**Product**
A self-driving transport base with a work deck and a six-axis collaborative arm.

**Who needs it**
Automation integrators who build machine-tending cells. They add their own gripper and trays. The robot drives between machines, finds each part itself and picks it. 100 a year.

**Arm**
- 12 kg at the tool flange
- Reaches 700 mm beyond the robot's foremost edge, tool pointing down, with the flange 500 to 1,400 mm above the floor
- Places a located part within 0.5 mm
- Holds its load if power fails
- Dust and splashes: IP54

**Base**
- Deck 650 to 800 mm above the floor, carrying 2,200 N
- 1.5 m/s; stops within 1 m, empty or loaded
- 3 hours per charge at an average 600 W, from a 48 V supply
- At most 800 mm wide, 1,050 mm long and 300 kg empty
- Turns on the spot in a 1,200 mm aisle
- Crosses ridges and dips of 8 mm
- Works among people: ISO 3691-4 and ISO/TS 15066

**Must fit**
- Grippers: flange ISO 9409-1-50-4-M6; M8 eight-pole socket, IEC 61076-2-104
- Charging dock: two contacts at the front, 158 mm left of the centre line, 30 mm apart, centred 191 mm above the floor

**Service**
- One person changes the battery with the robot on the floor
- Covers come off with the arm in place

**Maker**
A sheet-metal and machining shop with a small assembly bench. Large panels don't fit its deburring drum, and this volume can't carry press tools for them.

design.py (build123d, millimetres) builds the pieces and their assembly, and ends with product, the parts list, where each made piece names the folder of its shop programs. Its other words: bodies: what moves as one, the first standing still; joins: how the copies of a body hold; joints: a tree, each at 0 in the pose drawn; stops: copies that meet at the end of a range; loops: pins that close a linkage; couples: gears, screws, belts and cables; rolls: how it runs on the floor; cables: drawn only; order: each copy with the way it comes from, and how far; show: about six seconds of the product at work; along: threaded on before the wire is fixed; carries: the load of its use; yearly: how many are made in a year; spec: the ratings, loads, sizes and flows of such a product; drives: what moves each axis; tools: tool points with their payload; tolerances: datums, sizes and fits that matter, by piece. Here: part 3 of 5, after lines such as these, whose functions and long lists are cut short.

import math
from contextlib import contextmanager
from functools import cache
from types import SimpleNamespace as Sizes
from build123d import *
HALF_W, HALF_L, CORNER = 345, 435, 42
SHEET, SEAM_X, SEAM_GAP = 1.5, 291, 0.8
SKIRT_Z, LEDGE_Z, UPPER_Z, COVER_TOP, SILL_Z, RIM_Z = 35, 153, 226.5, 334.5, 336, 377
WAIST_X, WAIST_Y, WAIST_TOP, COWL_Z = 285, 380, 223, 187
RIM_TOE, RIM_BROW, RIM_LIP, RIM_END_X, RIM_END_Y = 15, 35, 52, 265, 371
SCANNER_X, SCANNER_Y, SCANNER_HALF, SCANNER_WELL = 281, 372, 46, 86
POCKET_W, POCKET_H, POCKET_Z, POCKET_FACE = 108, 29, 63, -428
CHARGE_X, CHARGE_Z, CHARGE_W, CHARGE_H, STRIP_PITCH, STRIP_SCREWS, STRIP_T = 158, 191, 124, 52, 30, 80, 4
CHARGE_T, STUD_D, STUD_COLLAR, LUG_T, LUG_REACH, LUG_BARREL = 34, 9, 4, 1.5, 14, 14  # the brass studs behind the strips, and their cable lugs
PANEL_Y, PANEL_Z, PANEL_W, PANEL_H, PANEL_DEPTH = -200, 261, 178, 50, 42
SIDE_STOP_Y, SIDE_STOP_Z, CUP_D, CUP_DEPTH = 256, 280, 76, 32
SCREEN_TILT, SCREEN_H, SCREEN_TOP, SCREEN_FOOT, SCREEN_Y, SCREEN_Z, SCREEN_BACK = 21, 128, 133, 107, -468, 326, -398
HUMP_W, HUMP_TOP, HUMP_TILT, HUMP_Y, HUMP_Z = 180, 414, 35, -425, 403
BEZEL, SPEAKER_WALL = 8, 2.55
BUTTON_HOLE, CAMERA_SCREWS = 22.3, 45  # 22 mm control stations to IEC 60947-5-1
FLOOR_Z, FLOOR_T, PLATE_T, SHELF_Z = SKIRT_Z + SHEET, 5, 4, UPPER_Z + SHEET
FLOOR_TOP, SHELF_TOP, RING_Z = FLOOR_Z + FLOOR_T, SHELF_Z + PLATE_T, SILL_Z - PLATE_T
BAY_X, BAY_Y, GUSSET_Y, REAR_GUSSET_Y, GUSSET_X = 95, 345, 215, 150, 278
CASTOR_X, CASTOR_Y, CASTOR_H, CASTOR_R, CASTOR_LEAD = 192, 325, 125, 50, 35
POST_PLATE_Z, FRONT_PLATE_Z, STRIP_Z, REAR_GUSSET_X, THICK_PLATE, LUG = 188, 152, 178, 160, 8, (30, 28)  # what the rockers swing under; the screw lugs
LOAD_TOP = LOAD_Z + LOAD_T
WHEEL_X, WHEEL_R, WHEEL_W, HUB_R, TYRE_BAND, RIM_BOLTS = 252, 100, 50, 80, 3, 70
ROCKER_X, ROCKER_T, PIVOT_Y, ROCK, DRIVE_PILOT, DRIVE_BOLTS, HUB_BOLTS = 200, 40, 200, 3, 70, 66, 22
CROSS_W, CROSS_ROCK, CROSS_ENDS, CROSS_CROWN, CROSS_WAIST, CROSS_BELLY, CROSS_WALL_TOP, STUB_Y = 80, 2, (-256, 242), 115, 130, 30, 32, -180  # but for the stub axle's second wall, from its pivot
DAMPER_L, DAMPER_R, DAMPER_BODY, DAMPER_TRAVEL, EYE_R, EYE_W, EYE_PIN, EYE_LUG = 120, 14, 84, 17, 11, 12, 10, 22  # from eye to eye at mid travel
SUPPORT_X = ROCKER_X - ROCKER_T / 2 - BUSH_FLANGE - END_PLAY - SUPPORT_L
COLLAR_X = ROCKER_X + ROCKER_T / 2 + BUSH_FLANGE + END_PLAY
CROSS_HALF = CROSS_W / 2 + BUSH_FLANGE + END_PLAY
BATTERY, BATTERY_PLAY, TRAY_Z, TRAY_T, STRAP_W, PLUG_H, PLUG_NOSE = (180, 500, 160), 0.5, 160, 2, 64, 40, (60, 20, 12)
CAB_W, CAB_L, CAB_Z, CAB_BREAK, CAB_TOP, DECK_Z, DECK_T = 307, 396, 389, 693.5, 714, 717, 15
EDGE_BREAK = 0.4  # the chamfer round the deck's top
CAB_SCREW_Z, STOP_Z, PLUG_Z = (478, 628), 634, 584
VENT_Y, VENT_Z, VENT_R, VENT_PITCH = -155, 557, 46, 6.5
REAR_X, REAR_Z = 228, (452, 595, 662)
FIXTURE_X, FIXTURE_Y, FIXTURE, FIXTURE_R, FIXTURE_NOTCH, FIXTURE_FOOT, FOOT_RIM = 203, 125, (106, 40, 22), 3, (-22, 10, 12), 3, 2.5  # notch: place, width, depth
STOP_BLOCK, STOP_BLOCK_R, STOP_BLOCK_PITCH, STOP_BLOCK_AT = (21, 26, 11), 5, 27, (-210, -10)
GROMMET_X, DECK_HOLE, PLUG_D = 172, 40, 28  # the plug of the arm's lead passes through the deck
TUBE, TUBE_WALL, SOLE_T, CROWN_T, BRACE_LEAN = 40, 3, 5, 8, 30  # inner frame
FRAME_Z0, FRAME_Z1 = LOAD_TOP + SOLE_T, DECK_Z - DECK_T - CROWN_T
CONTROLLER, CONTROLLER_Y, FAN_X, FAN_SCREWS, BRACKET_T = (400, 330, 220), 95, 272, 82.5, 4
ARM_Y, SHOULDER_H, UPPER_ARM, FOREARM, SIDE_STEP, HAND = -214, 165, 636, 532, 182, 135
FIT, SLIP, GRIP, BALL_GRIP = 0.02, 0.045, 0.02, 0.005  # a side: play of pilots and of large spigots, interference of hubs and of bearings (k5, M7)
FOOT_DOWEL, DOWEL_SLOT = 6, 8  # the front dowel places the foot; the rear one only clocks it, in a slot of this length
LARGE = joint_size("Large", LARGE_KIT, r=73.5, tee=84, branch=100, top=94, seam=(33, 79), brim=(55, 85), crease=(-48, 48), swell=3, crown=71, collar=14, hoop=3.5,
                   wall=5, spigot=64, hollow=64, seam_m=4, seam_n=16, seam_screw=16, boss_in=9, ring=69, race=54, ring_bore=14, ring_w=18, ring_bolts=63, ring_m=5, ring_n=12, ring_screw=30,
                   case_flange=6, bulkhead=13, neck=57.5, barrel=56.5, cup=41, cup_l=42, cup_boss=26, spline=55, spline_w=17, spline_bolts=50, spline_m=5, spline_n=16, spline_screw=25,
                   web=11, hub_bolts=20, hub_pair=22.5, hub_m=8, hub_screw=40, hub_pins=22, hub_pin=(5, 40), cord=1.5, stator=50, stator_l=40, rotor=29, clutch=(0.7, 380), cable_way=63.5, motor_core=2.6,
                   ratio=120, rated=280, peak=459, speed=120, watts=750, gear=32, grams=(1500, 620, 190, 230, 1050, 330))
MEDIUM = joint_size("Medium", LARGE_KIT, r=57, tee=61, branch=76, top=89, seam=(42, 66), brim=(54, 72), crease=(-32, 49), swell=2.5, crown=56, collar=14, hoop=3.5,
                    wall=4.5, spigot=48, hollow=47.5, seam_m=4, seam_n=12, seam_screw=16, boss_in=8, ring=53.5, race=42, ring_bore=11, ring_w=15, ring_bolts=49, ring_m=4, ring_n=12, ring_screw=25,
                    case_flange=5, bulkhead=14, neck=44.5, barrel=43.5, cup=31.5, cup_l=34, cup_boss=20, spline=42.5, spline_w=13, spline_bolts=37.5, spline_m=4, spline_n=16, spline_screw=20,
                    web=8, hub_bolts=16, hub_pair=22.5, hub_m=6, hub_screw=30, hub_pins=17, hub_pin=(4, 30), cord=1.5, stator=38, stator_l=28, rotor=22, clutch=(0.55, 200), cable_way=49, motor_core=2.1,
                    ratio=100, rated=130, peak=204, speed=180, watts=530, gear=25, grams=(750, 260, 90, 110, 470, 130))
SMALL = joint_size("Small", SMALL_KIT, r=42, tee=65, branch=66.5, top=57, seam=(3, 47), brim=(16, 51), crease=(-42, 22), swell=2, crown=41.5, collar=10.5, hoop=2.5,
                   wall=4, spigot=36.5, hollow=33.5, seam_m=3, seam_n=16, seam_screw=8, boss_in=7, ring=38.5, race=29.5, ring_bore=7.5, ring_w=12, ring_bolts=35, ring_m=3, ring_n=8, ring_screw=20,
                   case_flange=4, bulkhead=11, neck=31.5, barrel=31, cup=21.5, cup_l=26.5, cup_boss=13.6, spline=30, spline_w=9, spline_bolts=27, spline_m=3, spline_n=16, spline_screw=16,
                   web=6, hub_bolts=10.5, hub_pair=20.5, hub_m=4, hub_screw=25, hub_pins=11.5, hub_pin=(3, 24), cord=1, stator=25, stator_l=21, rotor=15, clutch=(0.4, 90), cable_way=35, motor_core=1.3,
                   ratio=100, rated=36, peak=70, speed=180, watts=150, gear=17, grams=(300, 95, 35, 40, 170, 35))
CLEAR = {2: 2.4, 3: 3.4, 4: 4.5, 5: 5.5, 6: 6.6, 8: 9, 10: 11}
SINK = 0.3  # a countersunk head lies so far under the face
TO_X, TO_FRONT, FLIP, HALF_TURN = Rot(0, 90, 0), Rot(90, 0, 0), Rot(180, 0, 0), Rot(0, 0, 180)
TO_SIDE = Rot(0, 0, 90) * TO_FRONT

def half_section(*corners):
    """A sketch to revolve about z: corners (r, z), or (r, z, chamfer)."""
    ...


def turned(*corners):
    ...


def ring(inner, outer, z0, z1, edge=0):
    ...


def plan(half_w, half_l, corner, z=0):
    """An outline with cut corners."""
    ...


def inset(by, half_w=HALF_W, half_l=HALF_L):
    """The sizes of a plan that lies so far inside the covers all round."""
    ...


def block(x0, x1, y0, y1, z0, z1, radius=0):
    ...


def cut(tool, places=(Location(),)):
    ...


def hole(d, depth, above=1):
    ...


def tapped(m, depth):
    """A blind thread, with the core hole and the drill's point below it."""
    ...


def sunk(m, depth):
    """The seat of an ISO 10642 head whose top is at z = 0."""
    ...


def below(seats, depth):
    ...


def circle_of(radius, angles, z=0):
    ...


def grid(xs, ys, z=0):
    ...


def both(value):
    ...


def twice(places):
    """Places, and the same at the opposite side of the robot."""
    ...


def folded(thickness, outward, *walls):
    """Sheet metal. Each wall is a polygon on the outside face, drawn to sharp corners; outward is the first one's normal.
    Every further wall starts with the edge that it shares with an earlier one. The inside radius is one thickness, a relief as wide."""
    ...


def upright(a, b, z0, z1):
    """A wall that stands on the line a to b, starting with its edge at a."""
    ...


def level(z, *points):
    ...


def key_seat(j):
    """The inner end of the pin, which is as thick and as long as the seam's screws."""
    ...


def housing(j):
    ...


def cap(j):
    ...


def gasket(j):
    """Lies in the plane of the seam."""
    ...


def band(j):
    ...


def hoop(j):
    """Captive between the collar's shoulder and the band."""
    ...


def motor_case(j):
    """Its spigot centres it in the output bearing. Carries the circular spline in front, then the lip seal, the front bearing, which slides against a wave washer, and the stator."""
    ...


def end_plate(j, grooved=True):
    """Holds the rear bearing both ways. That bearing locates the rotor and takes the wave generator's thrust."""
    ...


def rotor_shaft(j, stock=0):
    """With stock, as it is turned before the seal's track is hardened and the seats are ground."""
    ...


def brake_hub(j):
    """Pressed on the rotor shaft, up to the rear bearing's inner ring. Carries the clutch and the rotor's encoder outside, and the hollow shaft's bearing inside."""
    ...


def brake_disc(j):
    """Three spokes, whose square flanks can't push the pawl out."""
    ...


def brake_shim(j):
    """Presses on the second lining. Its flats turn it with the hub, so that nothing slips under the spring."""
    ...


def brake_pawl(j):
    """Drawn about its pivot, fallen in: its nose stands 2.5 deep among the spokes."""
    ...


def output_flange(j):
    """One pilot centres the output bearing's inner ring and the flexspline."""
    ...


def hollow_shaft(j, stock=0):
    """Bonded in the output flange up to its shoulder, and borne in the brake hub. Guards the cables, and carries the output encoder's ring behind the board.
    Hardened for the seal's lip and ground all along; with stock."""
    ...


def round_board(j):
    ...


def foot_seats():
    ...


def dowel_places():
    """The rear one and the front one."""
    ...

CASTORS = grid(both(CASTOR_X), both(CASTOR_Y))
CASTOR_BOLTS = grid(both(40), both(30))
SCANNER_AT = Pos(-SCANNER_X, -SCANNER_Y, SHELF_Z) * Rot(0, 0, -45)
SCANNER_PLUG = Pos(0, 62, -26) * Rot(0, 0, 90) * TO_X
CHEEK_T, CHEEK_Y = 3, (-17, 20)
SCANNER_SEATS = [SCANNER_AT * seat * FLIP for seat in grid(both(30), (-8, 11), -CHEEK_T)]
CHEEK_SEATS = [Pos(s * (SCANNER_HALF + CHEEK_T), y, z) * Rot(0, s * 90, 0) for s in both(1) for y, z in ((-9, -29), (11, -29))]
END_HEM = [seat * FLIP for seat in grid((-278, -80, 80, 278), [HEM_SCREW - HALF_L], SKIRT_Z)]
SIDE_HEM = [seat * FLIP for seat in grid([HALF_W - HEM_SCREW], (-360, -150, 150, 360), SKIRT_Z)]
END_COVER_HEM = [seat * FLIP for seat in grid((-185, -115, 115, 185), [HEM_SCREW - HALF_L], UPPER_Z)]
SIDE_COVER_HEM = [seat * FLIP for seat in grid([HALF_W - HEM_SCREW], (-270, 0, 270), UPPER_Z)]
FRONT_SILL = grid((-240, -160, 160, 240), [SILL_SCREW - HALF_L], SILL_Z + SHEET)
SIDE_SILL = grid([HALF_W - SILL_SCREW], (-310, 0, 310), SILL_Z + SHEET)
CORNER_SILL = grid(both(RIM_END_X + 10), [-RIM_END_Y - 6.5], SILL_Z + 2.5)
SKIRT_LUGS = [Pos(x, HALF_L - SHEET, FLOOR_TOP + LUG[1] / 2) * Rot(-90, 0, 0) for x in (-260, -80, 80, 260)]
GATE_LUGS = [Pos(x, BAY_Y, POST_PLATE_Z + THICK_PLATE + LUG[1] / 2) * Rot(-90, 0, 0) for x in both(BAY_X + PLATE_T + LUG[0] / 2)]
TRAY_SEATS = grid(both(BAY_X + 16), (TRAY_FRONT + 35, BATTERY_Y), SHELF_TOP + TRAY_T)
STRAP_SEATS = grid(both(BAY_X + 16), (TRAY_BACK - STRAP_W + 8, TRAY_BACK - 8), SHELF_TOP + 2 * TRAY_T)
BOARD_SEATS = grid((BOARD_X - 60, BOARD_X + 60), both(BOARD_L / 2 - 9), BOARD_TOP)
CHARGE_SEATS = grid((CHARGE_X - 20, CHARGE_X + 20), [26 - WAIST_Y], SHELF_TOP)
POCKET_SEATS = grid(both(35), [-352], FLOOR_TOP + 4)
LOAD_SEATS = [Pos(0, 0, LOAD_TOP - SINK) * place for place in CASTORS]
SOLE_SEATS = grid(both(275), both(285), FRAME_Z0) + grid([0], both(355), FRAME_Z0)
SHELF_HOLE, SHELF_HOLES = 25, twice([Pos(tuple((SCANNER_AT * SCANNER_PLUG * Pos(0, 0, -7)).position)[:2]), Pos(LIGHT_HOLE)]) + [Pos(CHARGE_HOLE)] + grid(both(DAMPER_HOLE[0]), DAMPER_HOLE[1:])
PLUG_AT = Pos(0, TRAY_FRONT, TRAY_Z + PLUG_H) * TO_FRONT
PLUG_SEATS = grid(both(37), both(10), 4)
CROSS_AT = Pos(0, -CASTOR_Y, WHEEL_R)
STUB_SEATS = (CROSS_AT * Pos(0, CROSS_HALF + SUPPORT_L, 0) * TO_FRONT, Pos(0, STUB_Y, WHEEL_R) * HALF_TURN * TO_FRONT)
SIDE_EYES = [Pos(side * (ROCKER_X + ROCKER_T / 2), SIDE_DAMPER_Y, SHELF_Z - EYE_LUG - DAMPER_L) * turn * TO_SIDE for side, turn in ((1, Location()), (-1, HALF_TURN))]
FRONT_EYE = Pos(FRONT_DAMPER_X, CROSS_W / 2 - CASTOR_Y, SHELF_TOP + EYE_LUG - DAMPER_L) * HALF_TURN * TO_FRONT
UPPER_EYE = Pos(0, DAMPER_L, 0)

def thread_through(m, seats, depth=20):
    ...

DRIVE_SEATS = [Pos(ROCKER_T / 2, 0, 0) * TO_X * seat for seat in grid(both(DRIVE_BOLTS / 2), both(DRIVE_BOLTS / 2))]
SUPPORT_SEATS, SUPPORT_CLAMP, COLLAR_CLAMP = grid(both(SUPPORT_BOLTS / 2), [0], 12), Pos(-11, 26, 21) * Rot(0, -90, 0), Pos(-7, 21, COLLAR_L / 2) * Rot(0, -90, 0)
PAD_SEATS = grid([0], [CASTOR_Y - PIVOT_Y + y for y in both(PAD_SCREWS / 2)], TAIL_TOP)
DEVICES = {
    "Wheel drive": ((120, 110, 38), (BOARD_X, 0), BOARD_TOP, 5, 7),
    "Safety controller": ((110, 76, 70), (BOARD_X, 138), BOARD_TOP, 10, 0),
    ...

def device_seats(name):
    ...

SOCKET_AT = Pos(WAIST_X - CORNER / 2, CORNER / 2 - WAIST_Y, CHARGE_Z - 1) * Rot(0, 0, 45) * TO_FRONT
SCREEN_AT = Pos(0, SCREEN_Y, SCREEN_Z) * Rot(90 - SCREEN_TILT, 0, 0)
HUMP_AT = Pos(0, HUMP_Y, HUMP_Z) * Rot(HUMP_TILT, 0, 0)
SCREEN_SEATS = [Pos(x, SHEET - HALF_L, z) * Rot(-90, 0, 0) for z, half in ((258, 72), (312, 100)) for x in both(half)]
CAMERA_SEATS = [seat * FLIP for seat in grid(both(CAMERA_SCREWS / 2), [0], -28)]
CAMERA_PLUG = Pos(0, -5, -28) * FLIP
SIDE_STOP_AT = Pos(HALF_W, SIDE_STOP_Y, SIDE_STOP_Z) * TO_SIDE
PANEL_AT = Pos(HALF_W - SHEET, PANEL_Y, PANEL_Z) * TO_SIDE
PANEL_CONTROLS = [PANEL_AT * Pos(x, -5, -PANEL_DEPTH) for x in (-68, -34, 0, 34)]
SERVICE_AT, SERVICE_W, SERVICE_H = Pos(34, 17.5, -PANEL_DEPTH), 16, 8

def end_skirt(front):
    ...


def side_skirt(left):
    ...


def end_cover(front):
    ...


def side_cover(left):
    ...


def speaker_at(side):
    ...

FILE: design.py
def antenna_at(corner):
    """On the inside of the left rim corner, with z inward: on its cut corner."""
    (w0, l0, c0), (w1, l1, c1), x = inset(RIM_TOE + 4), inset(RIM_BROW + 1.6), RIM_END_X + 15
    (x0, y0), (x1, y1), along = ((w0 - c0 / 2, c0 / 2 - l0), (w1 - c1 / 2, c1 / 2 - l1), (-1, -1, 0)) if corner else ((x, -l0), (x, -l1), (-1, 0, 0))
    low, high = Vector(x0, y0, SILL_Z + 2.5), Vector(x1, y1, RIM_Z - 2.5)
    return Location(Plane((low + high) / 2, x_dir=along, z_dir=Vector(along).cross(high - low)))


ANTENNAS = antenna_at(False), HALF_TURN * antenna_at(True)


def make_antenna():
    with BuildPart() as part:
        add(block(-5, 5, -14, 14, 0, 0.8, 1))
        add(ring(0, 1.8, 0, 2.5))
    return part.part


def rim_corner(side):
    """With the speaker's grille."""
    x0, x1 = sorted((side * RIM_END_X, side * HALF_W))
    with BuildPart() as part:
        loft([plan(*inset(RIM_TOE), SILL_Z), plan(*inset(RIM_BROW), RIM_Z)])
        loft([plan(*inset(RIM_TOE + 4), SILL_Z + 2.5), plan(*inset(RIM_BROW + 1.6), RIM_Z - 2.5)], mode=Mode.SUBTRACT)
        extrude(plan(*inset(RIM_LIP), RIM_Z - 3), amount=4, mode=Mode.SUBTRACT)
        add(block(x0, x1, -HALF_L, -RIM_END_Y - 0.5, SILL_Z, RIM_Z), mode=Mode.INTERSECT)
        cut(hole(CLEAR[4], 3), CORNER_SILL)
        cut(hole(2, 4), [speaker_at(side) * place for radius, count in ((0, 1), (4, 6), (8, 12), (12, 18)) for place in circle_of(radius, count)])
    return part.part


def screen_outline(grow, radii):
    with BuildSketch() as sketch:
        Polygon((-SCREEN_FOOT - grow, -SCREEN_H / 2 - grow), (SCREEN_FOOT + grow, -SCREEN_H / 2 - grow), (SCREEN_TOP + grow, SCREEN_H / 2 + grow), (-SCREEN_TOP - grow, SCREEN_H / 2 + grow), align=None)
        fillet(sketch.vertices().group_by(Axis.Y)[0], radii[0])
        fillet(sketch.vertices().group_by(Axis.Y)[-1], radii[1])
    return sketch.sketch


def screen_body(wall, front):
    """From the screen's face back into the base, dropping as it goes."""
    with BuildPart() as part:
        loft([SCREEN_AT * Pos(0, 0, front) * screen_outline(-wall, (24 - wall, 9 - wall / 2)), SCREEN_AT * Pos(0, -22, -100) * screen_outline(-wall - 6, (22 - wall, 9 - wall / 2))], ruled=True)
    return part.part


def hump(wall):
    with BuildPart() as part:
        with BuildSketch(Plane.YZ):
            Polygon((-438 + wall, SILL_Z), (SCREEN_BACK, SILL_Z), (SCREEN_BACK, HUMP_TOP - wall), (-409.3, HUMP_TOP - wall), (-438 + wall, 393.9 - wall / 2), align=None)
        extrude(amount=HUMP_W / 2 - wall, both=True)
        chamfer(part.edges().filter_by(Axis.X, reverse=True).filter_by(lambda e: e.center().Z > 390 and e.center().Y < SCREEN_BACK - 1), 3)
    return part.part


def depth_camera_body(grow, z0, z1):
    with BuildPart() as part:
        with BuildSketch(Plane.XY.offset(z0)):
            SlotOverall(90 + 2 * grow, 25 + 2 * grow)
        extrude(amount=z1 - z0)
    return part.part


def behind_display(by):
    """The front cover and the rim, which the display's housing lies against."""
    with BuildPart() as part:
        with BuildSketch(Plane.YZ):
            Polygon((-HALF_L - by, 0), (0, 0), (0, 500), (SCREEN_BACK - by, 500), (SCREEN_BACK - by, RIM_Z + 0.5 + by), (RIM_BROW - 0.5 - HALF_L - by, RIM_Z + 0.5 + by),
                    (RIM_TOE - 2.5 - HALF_L - by, SILL_Z + 0.5 + by), (-HALF_L - by, SILL_Z + 0.5 + by), align=None)
        extrude(amount=200, both=True)
    return part.part


def make_display_housing():
    with BuildPart() as part:
        add(screen_body(0, 0))
        chamfer(part.faces().sort_by(Axis(SCREEN_AT.position, Plane(SCREEN_AT).z_dir))[-1].edges(), 2)
        add(hump(0))
        cut(behind_display(0))
        with BuildPart(mode=Mode.SUBTRACT):
            add(screen_body(3.5, -6.5))
            add(hump(3))
            cut(behind_display(3))
            cut(hole(11, 16), SCREEN_SEATS)
            add(HUMP_AT * depth_camera_body(3, -28, -2), mode=Mode.SUBTRACT)
        extrude(SCREEN_AT * screen_outline(-BEZEL, (17, 5)), amount=-3.5, mode=Mode.SUBTRACT)
        extrude(SCREEN_AT * screen_outline(-BEZEL - 3, (14, 4)), amount=-7, mode=Mode.SUBTRACT)
        cut(depth_camera_body(0.3, -25, 3), [HUMP_AT])
        cut(hole(CLEAR[3], 4), [HUMP_AT * seat for seat in CAMERA_SEATS])
        cut(hole(7.5, 0, 40), [HUMP_AT * seat for seat in CAMERA_SEATS])
        cut(hole(12, 4, 3), [HUMP_AT * CAMERA_PLUG])
        cut(hole(5, 8), below(SCREEN_SEATS, SHEET))
        cut(hole(30, 4), [Pos(0, -HALF_L - 3, 285) * TO_FRONT])
    return part.part


def make_display():
    """Cover glass, with the panel behind it."""
    with BuildPart() as part:
        extrude(screen_outline(-BEZEL - 0.3, (16.7, 4.7)), amount=-3, dir=(0, 0, 1))
        add(block(-85, 85, -42, 48, -9, -3, 3))
    return part.part


def make_depth_camera():
    with BuildPart() as part:
        add(depth_camera_body(0, -25, 0))
        cut(depth_camera_body(-2.5, -1, 1))
        cut(hole(3, 5), below(CAMERA_SEATS, 3))
    return part.part


def make_depth_camera_window():
    with BuildPart() as part:
        add(depth_camera_body(-2.55, -1, 0))
        for x, d in ((-31, 8), (-11, 12), (17, 8), (32, 6)):
            cut(hole(d, 0.6), [Pos(x, 0, 0)])
    return part.part


POCKET_AT = Pos(0, POCKET_FACE, POCKET_Z - 1) * TO_FRONT


def make_camera_pocket():
    front, back, half = SHEET + 2 - HALF_L, POCKET_FACE + 25, POCKET_W / 2
    with BuildPart() as part:
        add(block(-half - 3, half + 3, front, back + 3, FLOOR_TOP, POCKET_Z + POCKET_H / 2 + 3))
        add(block(-45, 45, back, POCKET_SEATS[0].position.Y + 9, FLOOR_TOP, FLOOR_TOP + 4, 3))
        cut(block(-half, half, front - 1, POCKET_FACE + 10, POCKET_Z - POCKET_H / 2, POCKET_Z + POCKET_H / 2))
        cut(depth_camera_body(0.3, -25, 0), [POCKET_AT])
        cut(hole(CLEAR[3], 4), [POCKET_AT * seat for seat in CAMERA_SEATS])
        cut(hole(12, 4), [POCKET_AT * CAMERA_PLUG])
        cut(hole(CLEAR[5], 5), POCKET_SEATS)
    return part.part


def make_panel_recess():
    w, h = PANEL_W / 2, PANEL_H / 2
    with BuildPart() as part:
        add(block(-w - 2.5, w + 2.5, -h - 2.5, h + 2.5, -PANEL_DEPTH - 3, 0, 3))
        add(block(-w - 14, w + 14, -h - 2.5, h + 14, -2.5, 0, 3))
        cut(block(-w, w, -h, h, -PANEL_DEPTH, 1, 1.5))
        cut(hole(BUTTON_HOLE, 4), [PANEL_AT.inverse() * place for place in PANEL_CONTROLS])
        cut(block(-SERVICE_W / 2, SERVICE_W / 2, -SERVICE_H / 2, SERVICE_H / 2, -4, 1), [SERVICE_AT])
    return part.part


def make_stop_cup():
    r = CUP_D / 2
    return turned((BUTTON_HOLE / 2, -CUP_DEPTH), (r - 6, -CUP_DEPTH), (r - 2, 1.5), (r + 5, 1.5, 0.6), (r + 5, 0), (r, 0), (r, -4), (r - 4, -CUP_DEPTH - 3), (BUTTON_HOLE / 2, -CUP_DEPTH - 3))


def control(*front):
    """A 22 mm panel unit that bears on z = 0: its front, then its threaded barrel and contact block."""
    return turned((0, -38), (9.5, -38, 1), (9.5, -14), (11, -14, 0.5), (11, 0), *front)


def make_stop_button():
    return control((30, 0), (30, 1.5), (15, 2.5), (15, 12), (0, 12))


def make_stop_head():
    return turned((0, 12), (12, 12), (12, 16), (16.5, 18), (16.5, 30, 3), (0, 31))


def make_push_button():
    return control((14.5, 0), (14.5, 6, 1), (11.5, 6), (11.5, 5), (0, 5))


def make_selector():
    with BuildPart() as part:
        add(control((14.5, 0), (14.5, 10, 1), (0, 10)))
        add(block(-3, 3, -12, 12, 10, 26, 2))
    return part.part


def make_panel_socket():
    return control((14, 0), (14, 2.5, 0.8), (10, 2.5), (10, -8), (6, -8), (6, 1), (2.5, 1), (2.5, -6), (0, -6))


def make_charge_socket():
    return control((15, 0), (15, 2.5, 0.8), (12, 2.5), (12, 0.5), (9.5, 0.5), (9.5, -8), (7.5, -8), (7.5, 1), (4.5, 1), (4.5, -6), (1.5, -6), (1.5, 0), (0, 0))


def make_service_socket():
    """Snaps into the wall behind z = 0."""
    w, h = SERVICE_W / 2 - 0.1, SERVICE_H / 2 - 0.1
    with BuildPart() as part:
        add(block(-w - 2, w + 2, -h - 1.5, h + 1.5, 0, 2, 1.5))
        add(block(-w, w, -h, h, -18, 0))
        add(block(-w - 0.5, w + 0.5, -2, 2, -6, -3.05))
        cut(block(-0.5, 0.5, -h, h, -7, 0), grid(both(w - 1.4), [0]))
        cut(block(-5.5, 5.5, -2.3, 2.3, -8, 3))
    return part.part


def make_blanking_plug():
    return turned((0, -14), (11, -14, 0.5), (11, 0), (12, 0), (12, 1, 0.4), (0, 1))


def make_main_switch():
    with BuildPart() as part:
        add(control((19, 0), (19, 40, 2), (0, 40)))
        add(block(-6, 6, -19, 19, 40, 62, 3))
    return part.part


CHARGE_AT = Pos(CHARGE_X, -WAIST_Y - 2, CHARGE_Z) * TO_FRONT
STRIP_SEATS = grid(both(STRIP_SCREWS / 2), [0], STRIP_T - SINK)
STRIPS = grid([0], both(STRIP_PITCH / 2))
STUDS = [strip * seat for strip in STRIPS for seat in grid(both(STRIP_SCREWS / 2), [0])]
LUGS = below(STUDS[::2], CHARGE_T + STUD_COLLAR)


def make_charge_block():
    """Its face is z = 0; it hangs from the shelf."""
    top = SHELF_Z - CHARGE_Z
    with BuildPart() as part:
        add(block(-CHARGE_W / 2, CHARGE_W / 2, -CHARGE_H / 2, CHARGE_H / 2, -CHARGE_T, 0))
        add(block(-CHARGE_W / 2, CHARGE_W / 2, CHARGE_H / 2, top, -CHARGE_T, -6))
        cut(hole(STUD_D, CHARGE_T + 1), STUDS)
        cut(tapped(5, 14), [CHARGE_AT.inverse() * seat for seat in below(CHARGE_SEATS, PLATE_T)])
    return part.part


def make_charge_strip():
    with BuildPart() as part:
        add(block(-46.5, 46.5, -8, 8, 0, STRIP_T, 3))
        cut(sunk(4, 5), STRIP_SEATS)
    return part.part


def make_charge_stud():
    """The strip is screwed to its face and the cable's lug to its collar, metal on metal; the block only lies between them."""
    r, back = STUD_D / 2 - SLIP, -CHARGE_T - STUD_COLLAR
    with BuildPart() as part:
        revolve(half_section((0, back), (7, back, 0.3), (7, -CHARGE_T), (r, -CHARGE_T), (r, 0, 0.3), (0, 0)), Axis.Z)
        cut(tapped(4, 10))
        cut(tapped(5, 10.5), [Pos(0, 0, back) * FLIP])
    return part.part


def make_cable_lug():
    with BuildPart() as part:
        with BuildSketch(Plane.XY.offset(-LUG_T)), Locations((LUG_REACH / 2, 0)):
            SlotCenterToCenter(LUG_REACH, 11)
        extrude(amount=LUG_T)
        add(Pos(LUG_REACH, 0, 0) * ring(2.5, 3.7, -LUG_BARREL, -LUG_T))
        cut(hole(5.3, LUG_T))
    return part.part


def scanner_outline(z0, z1):
    return block(-SCANNER_HALF, SCANNER_HALF, -52, 48, z0, z1, 10)


def make_scanner():
    """Hangs upside down from z = 0 and looks toward -y."""
    with BuildPart() as part:
        add(scanner_outline(-41, -13))
        cut(block(-30, 30, -54, -49, -38, -16))
        cut(block(-20, 4, -54, -48, -34, -20))
        cut(ring(4, 5, -1, 1), [Pos(16, -49, -27) * TO_FRONT])
        cut(ring(0, 7, -38, -13), grid(both(SCANNER_HALF + 3), [-28]))
        cut(ring(1.2, 2, -0.8, 1), [seat * TO_FRONT for seat in grid(both(33.5), [-52], -37)])
        revolve(half_section((0, -41), (35, -41), (35, -44), (37, -46), (41, -70), (39, -74), (0, -74)), Axis.Z)
        add(SCANNER_PLUG * ring(0, 7, -15, 0))
        cut(hole(5, 8), below(CHEEK_SEATS, CHEEK_T))
    return part.part


def make_scanner_base():
    with BuildPart() as part:
        add(scanner_outline(-13, -2 * CHEEK_T))
        cut(block(-3, 3, -4, 4, -9, 0), grid(both(SCANNER_HALF), [-40]))
    return part.part


def make_scanner_bracket():
    """Hangs from the shelf at z = 0. The play of the screws in its cheeks lets the scanner be levelled."""
    half, (y0, y1) = SCANNER_HALF + CHEEK_T, CHEEK_Y
    cheeks = [[(s * half, y0, 0), (s * half, y1, 0), (s * half, y1, -41), (s * half, y0, -41)] for s in both(1)]
    with BuildPart() as part:
        add(folded(CHEEK_T, (0, 0, 1), level(0, (-half, y0), (half, y0), (half, y1), (-half, y1)), *cheeks))
        cut(hole(CLEAR[5], CHEEK_T + 1), CHEEK_SEATS)
        cut(hole(CLEAR[4], CHEEK_T + 1), [SCANNER_AT.inverse() * seat for seat in SCANNER_SEATS])
    return part.part


def make_speaker():
    return turned((0, -3), (11, -1), (13, 0), (14, 0), (14, -3), (8, -6), (8, -8), (0, -8))


LIGHT_AT = Pos(HALF_W - 33, -60, SHELF_Z)


def make_light_strip():
    return block(-5, 5, -200, 200, -3, 0)


# Cabinet

CAB_INSET = CAB_TOP - CAB_BREAK
CAB_CORNERS = [Pos(x * (CAB_W - CORNER / 2), y * (CAB_L - CORNER / 2)) * Rot(0, 0, math.degrees(math.atan2(y, x))) for x in both(1) for y in both(1)]
CAB_SEATS = [corner * Pos(0, 0, z) * TO_X for corner in CAB_CORNERS for z in CAB_SCREW_Z]
DECK_SEATS = grid(both(250), (-290, -100, 100, 290), DECK_Z - SINK)
CONTROLLER_SEATS = grid(both(CONTROLLER[0] / 2 + 11), (CONTROLLER_Y - 130, CONTROLLER_Y + 130), LOAD_TOP + 3)
CONTROLLER_PLUGS = [place * TO_FRONT for place in grid((-120, -60, 100, -170), [-CONTROLLER[1] / 2], 150)]
FIXTURES = grid(both(FIXTURE_X), [FIXTURE_Y], DECK_Z)
FIXTURE_SEATS, STOP_BLOCK_SEATS = grid(both(35), [0], 8), grid(both(STOP_BLOCK_PITCH), [0], 5)
FAN_AT = Pos(FAN_X, VENT_Y, VENT_Z) * TO_SIDE
FAN_SEATS = grid([FAN_X - 22], (VENT_Y - 30, VENT_Y + 30), FRAME_Z0 + BRACKET_T)
FOOT_AT = Pos(0, ARM_Y, DECK_Z)
BRACE_L = (FRAME_Z1 - FRAME_Z0) / math.cos(math.radians(BRACE_LEAN))


def make_sole_plate():
    with BuildPart() as part:
        with BuildSketch(Plane.XY.offset(LOAD_TOP)):
            add(plan(*inset(3.5, CAB_W, CAB_L)))
            RectangleRounded(470, 650, 30, mode=Mode.SUBTRACT)
            with Locations(*CASTORS):
                Circle(14, mode=Mode.SUBTRACT)
        extrude(amount=SOLE_T)
        cut(hole(CLEAR[8], SOLE_T), SOLE_SEATS)
        cut(hole(CLEAR[5], BRACKET_T + SOLE_T), FAN_SEATS)
    return part.part


def make_crown_plate():
    with BuildPart() as part:
        with BuildSketch(Plane.XY.offset(FRAME_Z1)):
            add(plan(*inset(13, CAB_W, CAB_L)))
            RectangleRounded(470, 650, 30, mode=Mode.SUBTRACT)
        extrude(amount=CROWN_T)
        cut(hole(18, 0, 400), SOLE_SEATS)
        cut(hole(12, 0, 400), FAN_SEATS)
        thread_through(8, DECK_SEATS, 30)
    return part.part


def square_tube(z0, z1):
    return block(-TUBE / 2, TUBE / 2, -TUBE / 2, TUBE / 2, z0, z1, 2 * TUBE_WALL) - block(TUBE_WALL - TUBE / 2, TUBE / 2 - TUBE_WALL, TUBE_WALL - TUBE / 2, TUBE / 2 - TUBE_WALL, z0, z1, TUBE_WALL)


def make_corner_post():
    with BuildPart() as part:
        add(square_tube(0, FRAME_Z1 - FRAME_Z0))
        cut(hole(9, 6), [Pos(TUBE / 2, 0, z - FRAME_Z0) * TO_X for z in CAB_SCREW_Z])
    return part.part


def make_brace():
    """Along z; it leans toward x when its mitred ends lie level."""
    half = BRACE_L / 2
    with BuildPart() as part:
        add(square_tube(-half - TUBE, half + TUBE))
        for z, keep in ((-half, Keep.TOP), (half, Keep.BOTTOM)):
            split(bisect_by=Plane(Pos(0, 0, z) * Rot(0, -BRACE_LEAN, 0)), keep=keep)
        cut(hole(5.5, 6), [Pos(0, TUBE / 2, 0) * Rot(-90, 0, 0)])
    return part.part


def make_deck():
    with BuildPart() as part:
        with BuildSketch(Plane.XY.offset(DECK_Z - DECK_T)):
            add(plan(*inset(CAB_INSET + 1.5, CAB_W, CAB_L)))
            with Locations((GROMMET_X, ARM_Y)):
                Circle(DECK_HOLE / 2, mode=Mode.SUBTRACT)
        extrude(amount=DECK_T)
        chamfer(part.faces().sort_by(Axis.Z)[-1].outer_wire().edges(), EDGE_BREAK)
        cut(sunk(8, DECK_T), DECK_SEATS)
        thread_through(10, [FOOT_AT * seat for seat in foot_seats()], 30)
        cut(hole(FOOT_DOWEL, DECK_T), [FOOT_AT * place for place in dowel_places()])
        thread_through(5, [place * seat for place in FIXTURES for seat in FIXTURE_SEATS] + [Pos(*STOP_BLOCK_AT, DECK_Z) * seat for seat in STOP_BLOCK_SEATS], 30)
    return part.part


def end_panel(front):
    """Its wings lie under the side panels' and share their screws."""
    half, y, wing, notch = CAB_W - CORNER - SHEET * math.sqrt(2), -CAB_L, CORNER - 7, CAB_Z + 6
    foot = [(half - 14, y, notch), (half - 14, y, CAB_Z), (14 - half, y, CAB_Z), (14 - half, y, notch)]
    with BuildPart() as part:
        add(folded(SHEET, (0, -1, 0), upright((-half, y), (half, y), notch, CAB_BREAK) + foot,
                   *[upright((s * half, y), (s * (half + wing), y + wing), notch, CAB_BREAK - 4) for s in both(1)],
                   [(1 - half, y, CAB_BREAK), (half - 1, y, CAB_BREAK), (half - 9, y + CAB_INSET, CAB_TOP), (9 - half, y + CAB_INSET, CAB_TOP)]))
        cut(hole(CLEAR[6], 5), CAB_SEATS)
        if front:
            cut(hole(BUTTON_HOLE, 3), [Pos(0, y, z) * TO_FRONT for z in (STOP_Z, PLUG_Z)])
            cut(block(-9, 9, -12, 3, -3, 1), [Pos(0, y + CAB_INSET, CAB_TOP) * Rot(45, 0, 0)])
        else:
            cut(hole(BUTTON_HOLE, 3), [Pos(-REAR_X, y, z) * TO_FRONT for z in REAR_Z])
    return part.part


def make_side_panel():
    x, y, (top_w, top_l, top_c) = CAB_W, CAB_L - CORNER, inset(CAB_INSET, CAB_W, CAB_L)
    walls = [upright((x, -y), (x, y), CAB_Z, CAB_BREAK), [(x, -y, CAB_BREAK), (x, y, CAB_BREAK), (top_w, top_l - top_c - 0.5, CAB_TOP), (top_w, top_c - top_l + 0.5, CAB_TOP)]]
    for s in both(1):
        walls += [upright((x, s * y), (x - CORNER + 0.5, s * (CAB_L - 0.5)), CAB_Z, CAB_BREAK),
                  [(x - 1.2, s * (y + 1.2), CAB_BREAK), (x - CORNER + 0.5, s * (CAB_L - 0.5), CAB_BREAK), (top_w - top_c + 0.5, s * (top_l - 0.5), CAB_TOP), (top_w - 1.2, s * (top_l - top_c + 1.2), CAB_TOP)]]
    spots = [(u * VENT_PITCH, v * VENT_PITCH) for u in range(-7, 8) for v in range(-7, 8) if u and v and math.hypot(u, v) * VENT_PITCH < VENT_R]
    with BuildPart() as part:
        add(folded(SHEET, (1, 0, 0), *walls))
        cut(hole(CLEAR[6], 5), CAB_SEATS)
        cut(hole(4, 3), [Pos(x, VENT_Y + u, VENT_Z + v) * TO_X for u, v in spots])
    return part.part


def make_fan_bracket():
    y0, y1 = VENT_Y - 52, VENT_Y + 52
    with BuildPart() as part:
        add(folded(BRACKET_T, (1, 0, 0), upright((FAN_X, y0), (FAN_X, y1), FRAME_Z0, VENT_Z + 52), level(FRAME_Z0, (FAN_X, y0), (FAN_X, y1), (FAN_X - 34, y1), (FAN_X - 34, y0))))
        cut(hole(88, BRACKET_T + 1), [FAN_AT])
        cut(hole(4, BRACKET_T + 1), [FAN_AT * seat for seat in grid(both(FAN_SCREWS / 2), both(FAN_SCREWS / 2))])
        cut(hole(CLEAR[5], BRACKET_T + 1), FAN_SEATS)
    return part.part


def make_fan():
    with BuildPart() as part:
        add(block(-46, 46, -46, 46, 0, 25, 5))
        cut(ring(19, 44, 0, 25))
        with Locations(*circle_of(0, 7)):
            add(Pos(31.5, 0, 12.5) * Rot(35, 0, 0) * block(-14, 13.5, -9, 9, -0.6, 0.6))
        cut(hole(CLEAR[4], 25), grid(both(FAN_SCREWS / 2), both(FAN_SCREWS / 2), 25))
    return part.part


def make_filter_mat():
    return block(-55, 55, -55, 55, -8, 0, 5)


def make_arm_controller():
    w, l, h = CONTROLLER
    with BuildPart() as part:
        add(block(-w / 2, w / 2, -l / 2, l / 2, 0, h, 6))
        add(block(-w / 2 - 21, w / 2 + 21, -145, 145, 0, 3, 5))
        cut(hole(CLEAR[6], 3), [Pos(0, -CONTROLLER_Y, -LOAD_TOP) * seat for seat in CONTROLLER_SEATS])
        cut(block(w / 2 - 3, w / 2 + 1, -3, 3, 60, 180), grid([0], range(-120, 121, 20)))
        add([plug * ring(0, PLUG_D / 2, 0, 14) for plug in CONTROLLER_PLUGS])
    return part.part


def fixture(size, radius, xs, seats):
    """Blocks in a row on a thin foot."""
    w, l, h = size
    with BuildPart() as part:
        add(block(xs[0] - w / 2 - FOOT_RIM, xs[-1] + w / 2 + FOOT_RIM, -l / 2 - FOOT_RIM, l / 2 + FOOT_RIM, 0, FIXTURE_FOOT, radius))
        add([block(x - w / 2, x + w / 2, -l / 2, l / 2, 0, h, radius) for x in xs])
        cut(hole(CLEAR[5], h), seats)
        cut(hole(10, 0, h), seats)
    return part.part


def make_deck_fixture():
    (x, width, depth), (w, l, h) = FIXTURE_NOTCH, FIXTURE
    with BuildPart() as part:
        add(fixture(FIXTURE, FIXTURE_R, [0], FIXTURE_SEATS))
        cut(block(x - width / 2, x + width / 2, -l, l, h - depth, h))
    return part.part


def make_deck_stop():
    return fixture(STOP_BLOCK, STOP_BLOCK_R, (-STOP_BLOCK_PITCH, 0, STOP_BLOCK_PITCH), STOP_BLOCK_SEATS)


def grommet(d, plate):
    r = d / 2
    return turned((9.5, -plate - 1.5), (r + 1, -plate - 1.5), (r + 1, -plate), (r, -plate), (r, 0), (r + 3, 0), (r + 3, 2, 0.8), (9.5, 2))


def make_deck_grommet():
    """Slit, so that it goes round the arm's lead once the plug has passed the deck."""
    with BuildPart() as part:
        add(grommet(DECK_HOLE, DECK_T))
        cut(block(0, DECK_HOLE, -0.2, 0.2, -DECK_T - 2, 3))
    return part.part


# The pieces that share a function

def make_left_rim_corner():
    return rim_corner(1)


def make_right_rim_corner():
    return rim_corner(-1)


def make_front_panel():
    return end_panel(front=True)


def make_rear_panel():
    return end_panel(front=False)


def make_large_hoop():
    return hoop(LARGE)


def make_large_housing():
    return housing(LARGE)


def make_large_motor_case():
    return motor_case(LARGE)


def make_large_rotor_shaft():
    return rotor_shaft(LARGE)


def make_large_end_plate():
    return end_plate(LARGE)


def make_large_brake_hub():
    return brake_hub(LARGE)


def make_large_brake_disc():
    return brake_disc(LARGE)


def make_large_brake_shim():
    return brake_shim(LARGE)


def make_large_brake_pawl():
    return brake_pawl(LARGE)


def make_large_output_flange():
    return output_flange(LARGE)


def make_large_hollow_shaft():
    return hollow_shaft(LARGE)


def make_large_drive_board():
    return round_board(LARGE)


def make_large_gasket():
    return gasket(LARGE)


def make_large_cap():
    return cap(LARGE)


def make_large_band():
    return band(LARGE)


def make_medium_housing():
    return housing(MEDIUM)


def make_medium_motor_case():
    return motor_case(MEDIUM)


def make_medium_rotor_shaft():
    return rotor_shaft(MEDIUM)


def make_medium_end_plate():
    return end_plate(MEDIUM)


def make_medium_drive_board():
    return round_board(MEDIUM)


def make_medium_output_flange():
    return output_flange(MEDIUM)


def make_medium_hollow_shaft():
    return hollow_shaft(MEDIUM)


def make_medium_gasket():
    return gasket(MEDIUM)


def make_medium_cap():
    return cap(MEDIUM)


def make_medium_band():
    return band(MEDIUM)


def make_medium_hoop():
    return hoop(MEDIUM)


def make_small_band():
    return band(SMALL)


def make_small_housing():
    return housing(SMALL)


def make_small_motor_case():
    return motor_case(SMALL)


def make_small_rotor_shaft():
    return rotor_shaft(SMALL)


def make_small_end_plate():
    return end_plate(SMALL)


def make_small_brake_hub():
    return brake_hub(SMALL)


def make_small_brake_disc():
    return brake_disc(SMALL)


def make_small_brake_shim():
    return brake_shim(SMALL)


def make_small_brake_pawl():
    return brake_pawl(SMALL)


def make_small_output_flange():
    return output_flange(SMALL)


def make_small_hollow_shaft():
    return hollow_shaft(SMALL)


def make_small_drive_board():
    return round_board(SMALL)


def make_small_gasket():
    return gasket(SMALL)


def make_small_cap():
    return cap(SMALL)


def make_small_hoop():
    return hoop(SMALL)


def make_left_cover():
    return side_cover(left=True)


def make_right_cover():
    return side_cover(left=False)


def make_front_cover():
    return end_cover(front=True)


def make_rear_cover():
    return end_cover(front=False)


def make_left_skirt():
    return side_skirt(left=True)


def make_right_skirt():
    return side_skirt(left=False)


def make_front_skirt():
    return end_skirt(front=True)


def make_rear_skirt():
    return end_skirt(front=False)


# Assembly: where each copy goes, on which body, and in what order
# The screws of the arm are of grade 12.9, the countersunk ones 10.9; they and those of the running gear are set with thread locker.

places, bodies, joins, joints, loops, couples, drives, stops, cables, order = {}, {"base": []}, [], [], [], [], [], [], [], []
benches = [order]
UP, DOWN, AHEAD = (0, 0, 1), (0, 0, -1), (0, -1, 0)


def numbers(vector):
    return [round(v, 4) + 0.0 for v in vector]


def point(at, *local):
    return numbers((at * Pos(*local)).position)


def heading(at, local=UP):
    return numbers((at * Pos(*local)).position - at.position)


def lay(piece, at=Location(), body="base"):
    places.setdefault(piece, []).append(at)
    bodies.setdefault(body, []).append(name := f"{piece}-{len(places[piece])}")
    return name


def step(names, way=UP, travel=400, **words):
    benches[-1].append({"put": names} | (words or {"from": way, "travel": travel} if benches[-1] or words else {}))


def put(piece, at=Location(), body="base", way=UP, travel=400, to=(), how="press", **words):
    """One copy in one step, from the side `way` of its own axes."""
    name = lay(piece, at, body)
    step([name], heading(at, way), travel, **words)
    joins.extend([name, other, how] for other in ([to] if isinstance(to, str) else to))
    return name

def put_all(piece, seats, body="base", travel=100, side=None):
    """Copies that go in along their own axes, brought there from a side if need be; those that lie alike go in together."""
    ways = {}
    for seat in seats:
        ways.setdefault(tuple(heading(seat)), []).append(lay(piece, seat, body))
    for way, names in ways.items():
        step(names, way, travel, **({"path": [numbers(Vector(way) * travel), side]} if side else {}))
    return [name for names in ways.values() for name in names]


def screws(kind, m, length, seats, body="base", at=Location(), reach=10, side=None):
    return put_all(f"{kind} screw M{m}x{length}", [at * seat for seat in seats], body, length + reach, side)


@contextmanager
def aside(name, way=UP, travel=400, **words):
    """What is built on a bench, and then goes in as one."""
    benches.append([])
    yield
    order.append({"group": name, "steps": benches.pop()})
    step(["@" + name], way, travel, **words)


def hinge(name, on, moves, at, axis=UP, **words):
    joints.append({"name": name, "type": "hinge", "on": on, "moves": moves, "at": point(at, 0, 0, 0), "axis": heading(at, axis)} | words)


def slide(name, on, moves, at, axis, ends, unit):
    """Inside a bought unit, between the unit's own stops."""
    joints.append({"name": name, "type": "slide", "on": on, "moves": moves, "at": point(at, 0, 0, 0), "axis": heading(at, axis), "range": numbers(ends), "holds_by": unit})
    stops.extend({"joint": name, "at": end, "between": unit} for end in numbers(ends))


def panel_unit(piece, at, wall):
    name = put(piece, at, travel=80)
    if piece == "Stop button":
        benches[-1][-1]["put"].append(lay("Stop head", at))
    put("Panel nut", at * Pos(0, 0, -wall) * FLIP, travel=40)
    return name


def on_pivot(side, x):
    """A place on the rockers' shaft that looks outward, with its x toward the rear."""
    return Pos(side * x, PIVOT_Y, WHEEL_R) * (TO_SIDE if side > 0 else TO_SIDE * FLIP)


def build_chassis():
    weld = dict(how="weld")  # MAG fillets, stitched
    floor = put("Floor plate")
    walls = [put("Bay wall", Pos(x, 0, 0) * TO_SIDE, way=(0, 1, 0), to=floor, **weld) for x in (BAY_X, -BAY_X - PLATE_T)]
    for at in STUB_SEATS:
        put("Cross wall", at, way=(0, 1, 0), to=(floor, *walls), **weld)
    posts, webs = [], []
    for wall, turn, side, lug in zip(walls, (Location(), HALF_TURN), (1, -1), GATE_LUGS[::-1]):
        for end, gusset, y, seat, post, z in ((-side, "Gusset", GUSSET_Y, "Front post plate", "Load post", FRONT_PLATE_Z), (side, "Rear gusset", REAR_GUSSET_Y, "Post plate", "Rear load post", POST_PLATE_Z)):
            webs.append(put(gusset, turn * Pos(0, end * y + PLATE_T / 2, 0) * TO_FRONT, way=(0, 1, 0), to=(floor, wall), **weld))
            under = [put("Pivot wall", Pos(side * SUPPORT_X + THICK_PLATE * (side < 0), PIVOT_Y, WHEEL_R) * TO_SIDE, way=(0, 1, 0), to=(floor, webs[-1]), **weld)] if end == side else []
            over = Location() if end > 0 else Pos(0, 0, THICK_PLATE) * FLIP
            plate = put(seat, turn * Pos(CASTOR_X, end * CASTOR_Y, z) * over, way=(1, 0, 0), to=(wall, webs[-1], *under), **weld)
            posts.append(put(post, turn * Pos(CASTOR_X, end * CASTOR_Y, z + THICK_PLATE), to=plate, **weld))
        put("Screw lug", lug, to=(wall, plate), **weld)
    for lug in SKIRT_LUGS:
        put("Screw lug", lug, to=floor, **weld)
    shelf = put("Shelf plate", to=walls + webs + posts, **weld)
    for at in [eye * UPPER_EYE for eye in SIDE_EYES] + [FRONT_EYE * UPPER_EYE * HALF_TURN]:
        put("Damper lug", at, way=(0, -1, 0), travel=40, to=shelf, **weld)
    put("Top ring", to=posts, **weld)


def damper_at(eye):
    """The side dampers' coils look inward, the front one's to the rear."""
    return eye * Pos(0, 0, EYE_W / 2) * Rot(0, 180 * (eye is FRONT_EYE), 0)


def build_damper(name, eye, rocker, **way):
    at, rod = damper_at(eye), name + " rod"
    step(unit := [lay("Damper", at, name), lay("Damper rod", at, rod)], heading(eye), 200, **way)
    for seat, body in ((eye, rocker), (eye * UPPER_EYE, "base")):
        put("Shoulder screw", seat, body, travel=30)
    hinge(name, rocker, name, at)
    slide(rod, name, rod, at, (0, 1, 0), both(DAMPER_TRAVEL), unit)
    loops.append({"between": [rod, "base"], "at": point(at, 0, DAMPER_L, 0), "axis": heading(at)})
    return unit


def build_cross_rocker():
    name, across = "cross rocker", CROSS_AT * TO_FRONT
    supports = [put("Shaft support", at, travel=100) for at in STUB_SEATS]
    axle = put("Stub axle", across, travel=300, to=supports, how="clamp")
    for at in STUB_SEATS:
        screws("Cap", 8, 20, SUPPORT_SEATS, at=at)
        screws("Cap", 6, 20, [SUPPORT_CLAMP], at=at)
    with aside(name, AHEAD, 200):
        beam = put("Cross rocker", CROSS_AT, name)
        for face in (Location(), FLIP):
            put("Pivot bush", across * face * Pos(0, 0, CROSS_W / 2), name, travel=30, to=beam)
    put("Shaft collar", across * Pos(0, 0, CROSS_HALF), travel=100, to=axle, how="clamp")
    screws("Cap", 6, 20, [COLLAR_CLAMP], at=across * Pos(0, 0, CROSS_HALF))
    hinge(name, "base", name, CROSS_AT, (0, 1, 0), range=both(CROSS_ROCK), holds_by="load")
    stops.extend({"joint": name, "at": end, "between": [beam, f"Front post plate-{k}"]} for k, end in enumerate(both(CROSS_ROCK), 1))
    build_damper("front damper", FRONT_EYE, name, path=[(0, 9, 0), (0, 0, -45), (-200, 0, 0)])


def build_running_gear():
    supports = [put("Shaft support", on_pivot(side, SUPPORT_X), travel=200) for side in (1, -1)]
    shaft = put("Pivot shaft", on_pivot(1, 0), travel=600, to=supports, how="clamp")
    for side, name, turn, eye in zip((1, -1), ("left", "right"), (Location(), HALF_TURN), SIDE_EYES):
        screws("Cap", 8, 20, SUPPORT_SEATS, at=on_pivot(side, SUPPORT_X))
        screws("Cap", 6, 20, [SUPPORT_CLAMP], at=on_pivot(side, SUPPORT_X))
        swing, wheel, pivot, axle = name + " rocker", name + " wheel", Pos(side * ROCKER_X, PIVOT_Y, WHEEL_R), turn * Pos(ROCKER_X, 0, WHEEL_R)
        flange, hub = axle * Pos(-ROCKER_T / 2, 0, 0) * TO_X, turn * Pos(WHEEL_X, 0, WHEEL_R) * TO_X
        with aside(swing, (side, 0, 0), 400):
            rocker = put("Rocker", pivot, swing)
            for face in (Location(), FLIP):
                put("Pivot bush", pivot * TO_X * face * Pos(0, 0, ROCKER_T / 2), swing, travel=30, to=rocker)
            motor = [lay("Gearmotor", flange, swing), lay("Gearmotor output", flange, wheel)]
            step(motor, heading(flange, DOWN), 100)
            screws("Cap", 6, 55, DRIVE_SEATS, swing, axle)
            put("Castor pad", Pos(side * CASTOR_X, CASTOR_Y, CASTOR_H) * turn, swing, DOWN, 40)
            screws("Cap", 8, 40, PAD_SEATS, swing, pivot)
        put("Shaft collar", on_pivot(side, COLLAR_X), travel=200, to=shaft, how="clamp")
        screws("Cap", 6, 20, [COLLAR_CLAMP], at=on_pivot(side, COLLAR_X), reach=20, side=[200 * side, 0, 0])
        hinge(swing, "base", swing, pivot, (1, 0, 0), range=both(ROCK), holds_by="load")
        damper = build_damper(name + " damper", eye, swing)
        stops.extend({"joint": swing, "at": end, "between": pair} for end, pair in zip(both(ROCK), (damper, [rocker, "Floor plate-1"])))
        put("Wheel hub", hub, wheel, travel=200)
        screws("Cap", 8, 25, circle_of(HUB_BOLTS, 4, -4), wheel, hub)
        step([lay("Tyre band", hub, wheel), lay("Tyre", hub, wheel)], heading(hub), 200)
        screws("Cap", 6, 16, circle_of(RIM_BOLTS, 6, 1), wheel, hub)
        hinge(wheel, swing, wheel, Pos(hub.position), (1, 0, 0))
        drives.append({"joint": wheel, "by": motor, "rated": 24, "peak": 60, "speed": 860, "brake": True})
    for place in CASTORS:
        end, side = "front" if place.position.Y < 0 else "rear", "left" if place.position.X > 0 else "right"
        name, on, top = f"{end} {side}", ("cross" if end == "front" else side) + " rocker", Pos(0, 0, CASTOR_H) * place
        axle = top * Pos(CASTOR_LEAD, 0, CASTOR_R - CASTOR_H) * TO_FRONT
        step([lay("Castor top", top, on), lay("Castor fork", top, name + " fork"), lay("Castor wheel", axle, name + " castor")], DOWN, 200)
        screws("Cap", 8, 20 if end == "front" else 12, [Pos(0, 0, -4) * seat * FLIP for seat in CASTOR_BOLTS], on, top)
        hinge(name + " swivel", on, name + " fork", top)
        hinge(name + " castor", name + " fork", name + " castor", axle)


def put_device(name):
    size, (x, y), z, *_ = DEVICES[name]
    put(name, Pos(x, y, z))
    screws("Button", 4, 8, device_seats(name))


def build_electrics():
    for name in put_all("Shelf grommet", [Pos(0, 0, SHELF_TOP) * place for place in SHELF_HOLES], travel=40):
        joins.append([name, "Shelf plate-1", "snap"])
    with aside("battery bay"):
        put("Battery tray")
        put("Battery socket", PLUG_AT, travel=30)
        screws("Cap", 3, 6, PLUG_SEATS, at=PLUG_AT)
    screws("Button", 4, 6, TRAY_SEATS)
    put("Battery strap")
    screws("Button", 4, 8, STRAP_SEATS)
    put("Left electronics plate")
    put("Right electronics plate")
    screws("Button", 4, 10, twice(BOARD_SEATS))
    for name in DEVICES:
        if DEVICES[name][2] != LOAD_TOP:
            put_device(name)
    for turn in (Location(), HALF_TURN):
        at = turn * SCANNER_AT
        put("Scanner bracket", at, way=AHEAD, travel=120)
        screws("Button", 4, 8, SCANNER_SEATS, at=turn, side=heading(at, (0, -200, 0)))
        step([lay("Scanner", at), lay("Scanner base", at)], heading(at, AHEAD), 200)
        screws("Cap", 5, 10, CHEEK_SEATS, at=at)
    with aside("charging contacts", AHEAD, 150):
        put("Charge block", CHARGE_AT)
        step([lay("Charge stud", CHARGE_AT * stud) for stud in STUDS], heading(CHARGE_AT, DOWN), 60)
        put_all("Charge strip", [CHARGE_AT * strip for strip in STRIPS])
        screws("Sunk", 4, 12, [strip * seat for strip in STRIPS for seat in STRIP_SEATS], at=CHARGE_AT)
        step([lay("Cable lug", CHARGE_AT * lug) for lug in LUGS], heading(CHARGE_AT, DOWN), 30)
        screws("Cap", 5, 10, [lug * FLIP for lug in below(LUGS, LUG_T)], at=CHARGE_AT)
    screws("Button", 5, 16, CHARGE_SEATS)
    with aside("low camera", AHEAD, 150):
        put("Camera pocket")
        put_depth_camera(POCKET_AT)
    screws("Button", 5, 10, POCKET_SEATS, reach=400)


def put_depth_camera(at):
    step([lay("Depth camera", at), lay("Depth camera window", at)], heading(at), 60)
    screws("Cap", 3, 6, CAMERA_SEATS, at=at, reach=60)


def build_rim():
    """Two opposite plastic corners carry the antennas, so that the robot's own metal never shades both."""
    put_all("End rim", twice([Location()]))
    put_all("Side rim", twice([Rot(0, 0, 90)]))
    for piece, side in (("Left rim corner", 1), ("Right rim corner", -1)):
        with aside(piece.lower(), UP, 100):
            corner = put(piece)
            put("Speaker", speaker_at(side) * Pos(0, 0, -SPEAKER_WALL), to=corner, how="glue", path=[(-60 * side, 60, 0)])
            if side > 0:
                put("Antenna", ANTENNAS[0], to=corner, how="glue", path=[(0, 60, 0)])
    with aside("rear corner", UP, 100):
        put("Antenna", ANTENNAS[1], to=put("Left rim corner", HALF_TURN), how="glue", path=[(60, -60, 0)])
    put("Right rim corner", HALF_TURN)
    screws("Button", 4, 6, twice(FRONT_SILL + SIDE_SILL))
    screws("Button", 4, 8, twice(CORNER_SILL))
    put("Load plate")
    screws("Sunk", 10, 30, LOAD_SEATS)


def build_covers():
    """Each cover and skirt comes off sideways, with the cabinet and the arm in place. Behind the rear ones the battery slides in."""
    put("Battery", Pos(0, 0, TRAY_Z), way=(0, 1, 0), travel=620)
    put("Battery gate", Pos(-GATE_LUGS[1].position.X, 0, 0) * GATE_LUGS[1], travel=120)
    screws("Cap", 6, 12, below(GATE_LUGS, -PLATE_T))
    for at in twice([LIGHT_AT]):
        put("Light strip", at, way=(1, 0, 0), travel=60, to="Shelf plate-1", how="glue")
    for side, turn in (("Left", Location()), ("Right", HALF_TURN)):
        with aside(side.lower() + " cover", heading(turn, (1, 0, 0)), 200):
            cover = put(side + " cover", turn)
            put("Stop cup", turn * SIDE_STOP_AT, travel=60, to=cover, how="glue")
            panel_unit("Stop button", turn * SIDE_STOP_AT * Pos(0, 0, -CUP_DEPTH), 3)
            if side == "Left":
                put("Panel recess", PANEL_AT, way=DOWN, travel=100, to=cover, how="glue")
                for piece, at in zip(("Selector", "Push button", "Selector", "Panel socket"), PANEL_CONTROLS):
                    panel_unit(piece, at, 3)
                put("Service socket", PANEL_AT * SERVICE_AT, travel=80, to="Panel recess-1", how="snap")
    with aside("front cover", AHEAD, 200):
        shell = put("Display housing")
        for seat in below(SCREEN_SEATS, SHEET):
            put("Insert M4", seat, travel=20, to=shell)  # knurled and melted in
        put_depth_camera(HUMP_AT)
        put("Display", SCREEN_AT * Pos(0, 0, -0.5), travel=40, to=shell, how="glue")
        put("Front cover", way=(0, 1, 0), travel=100)
        screws("Button", 4, 8, SCREEN_SEATS)
    put("Rear cover", HALF_TURN, way=AHEAD, travel=200)
    for turn in (Location(), HALF_TURN):
        screws("Button", 4, 6, END_COVER_HEM, at=turn, side=heading(turn, (0, -100, 0)))
        screws("Button", 4, 6, SIDE_COVER_HEM, at=turn, side=heading(turn, (100, 0, 0)))
    with aside("left skirt", (1, 0, 0), 200):
        put("Left skirt")
        panel_unit("Charge socket", SOCKET_AT, SHEET)
    put("Right skirt", HALF_TURN, way=(1, 0, 0), travel=200)
    put("Front skirt", way=AHEAD, travel=200)
    put("Rear skirt", HALF_TURN, way=AHEAD, travel=200)
    screws("Button", 5, 8, END_HEM + twice(SIDE_HEM))
    screws("Button", 6, 12, below(SKIRT_LUGS, -SHEET))


def build_cabinet():
    with aside("cabinet frame"):
        sole = put("Sole plate")
        middle = (FRAME_Z0 + FRAME_Z1) / 2
        legs = [put("Corner post", corner * Pos(-2 * SHEET - TUBE / 2, 0, FRAME_Z0), to=sole, how="weld") for corner in CAB_CORNERS]
        for at in twice([Pos(CAB_W - 40, 150, middle) * Rot(0, 0, 90), Pos(130, 40 - CAB_L, middle)]):
            legs.append(put("Brace", at * Rot(0, BRACE_LEAN, 0), way=heading(Rot(0, -BRACE_LEAN, 0)), to=sole, how="weld"))
        put("Crown plate", to=legs, how="weld")
        for k, name in enumerate(put_all("Rivet nut", below(CAB_SEATS, 2 * SHEET), travel=20)):
            joins.append([name, legs[k // len(CAB_SCREW_Z)], "crimp"])
    screws("Cap", 8, 16, SOLE_SEATS)
    put("Arm controller", Pos(0, CONTROLLER_Y, LOAD_TOP))
    screws("Button", 6, 12, CONTROLLER_SEATS)
    for name in DEVICES:
        if DEVICES[name][2] == LOAD_TOP:
            put_device(name)
    with aside("fan", (1, 0, 0), 100):
        put("Fan bracket")
        put("Fan", FAN_AT, travel=40)
        screws("Button", 4, 30, grid(both(FAN_SCREWS / 2), both(FAN_SCREWS / 2), 25), at=FAN_AT)
    screws("Button", 5, 16, FAN_SEATS, reach=400)
    put("Deck")
    screws("Sunk", 8, 25, DECK_SEATS)
    put_all("Deck fixture", FIXTURES)
    screws("Cap", 5, 16, [place * seat for place in FIXTURES for seat in FIXTURE_SEATS])
    put("Deck stop", Pos(*STOP_BLOCK_AT, DECK_Z))
    screws("Cap", 5, 16, STOP_BLOCK_SEATS, at=Pos(*STOP_BLOCK_AT, DECK_Z))
    on_end = lambda x, z: Pos(x, -CAB_L, z) * TO_FRONT
    with aside("front panel", path=[(0, 0, 30), (0, -100, 0)]):
        put("Front panel")
        panel_unit("Blanking plug", on_end(0, PLUG_Z), SHEET)
        panel_unit("Stop button", on_end(0, STOP_Z), SHEET)
    with aside("rear panel", (0, 1, 0), 100):
        put("Rear panel", HALF_TURN)
        for piece, z in zip(("Panel socket", "Stop button", "Main switch"), REAR_Z):
            panel_unit(piece, HALF_TURN * on_end(-REAR_X, z), SHEET)
    put("Side panel", way=(1, 0, 0), travel=100)
    with aside("intake panel", (-1, 0, 0), 100):
        # The mat hangs on hook-and-loop tape, and is pulled off to be changed
        put("Filter mat", HALF_TURN * Pos(CAB_W - SHEET, VENT_Y, VENT_Z) * TO_SIDE, way=DOWN, travel=30, to=put("Side panel", HALF_TURN), how="glue")
    put_all("Washer M6", CAB_SEATS)
    screws("Button", 6, 16, below(CAB_SEATS, -1.6))


def put_key(j, collar, body, spigot):
    put(f"Dowel {j.seam_m}x{j.seam_screw}", collar * key_seat(j), body, travel=30, to=spigot)
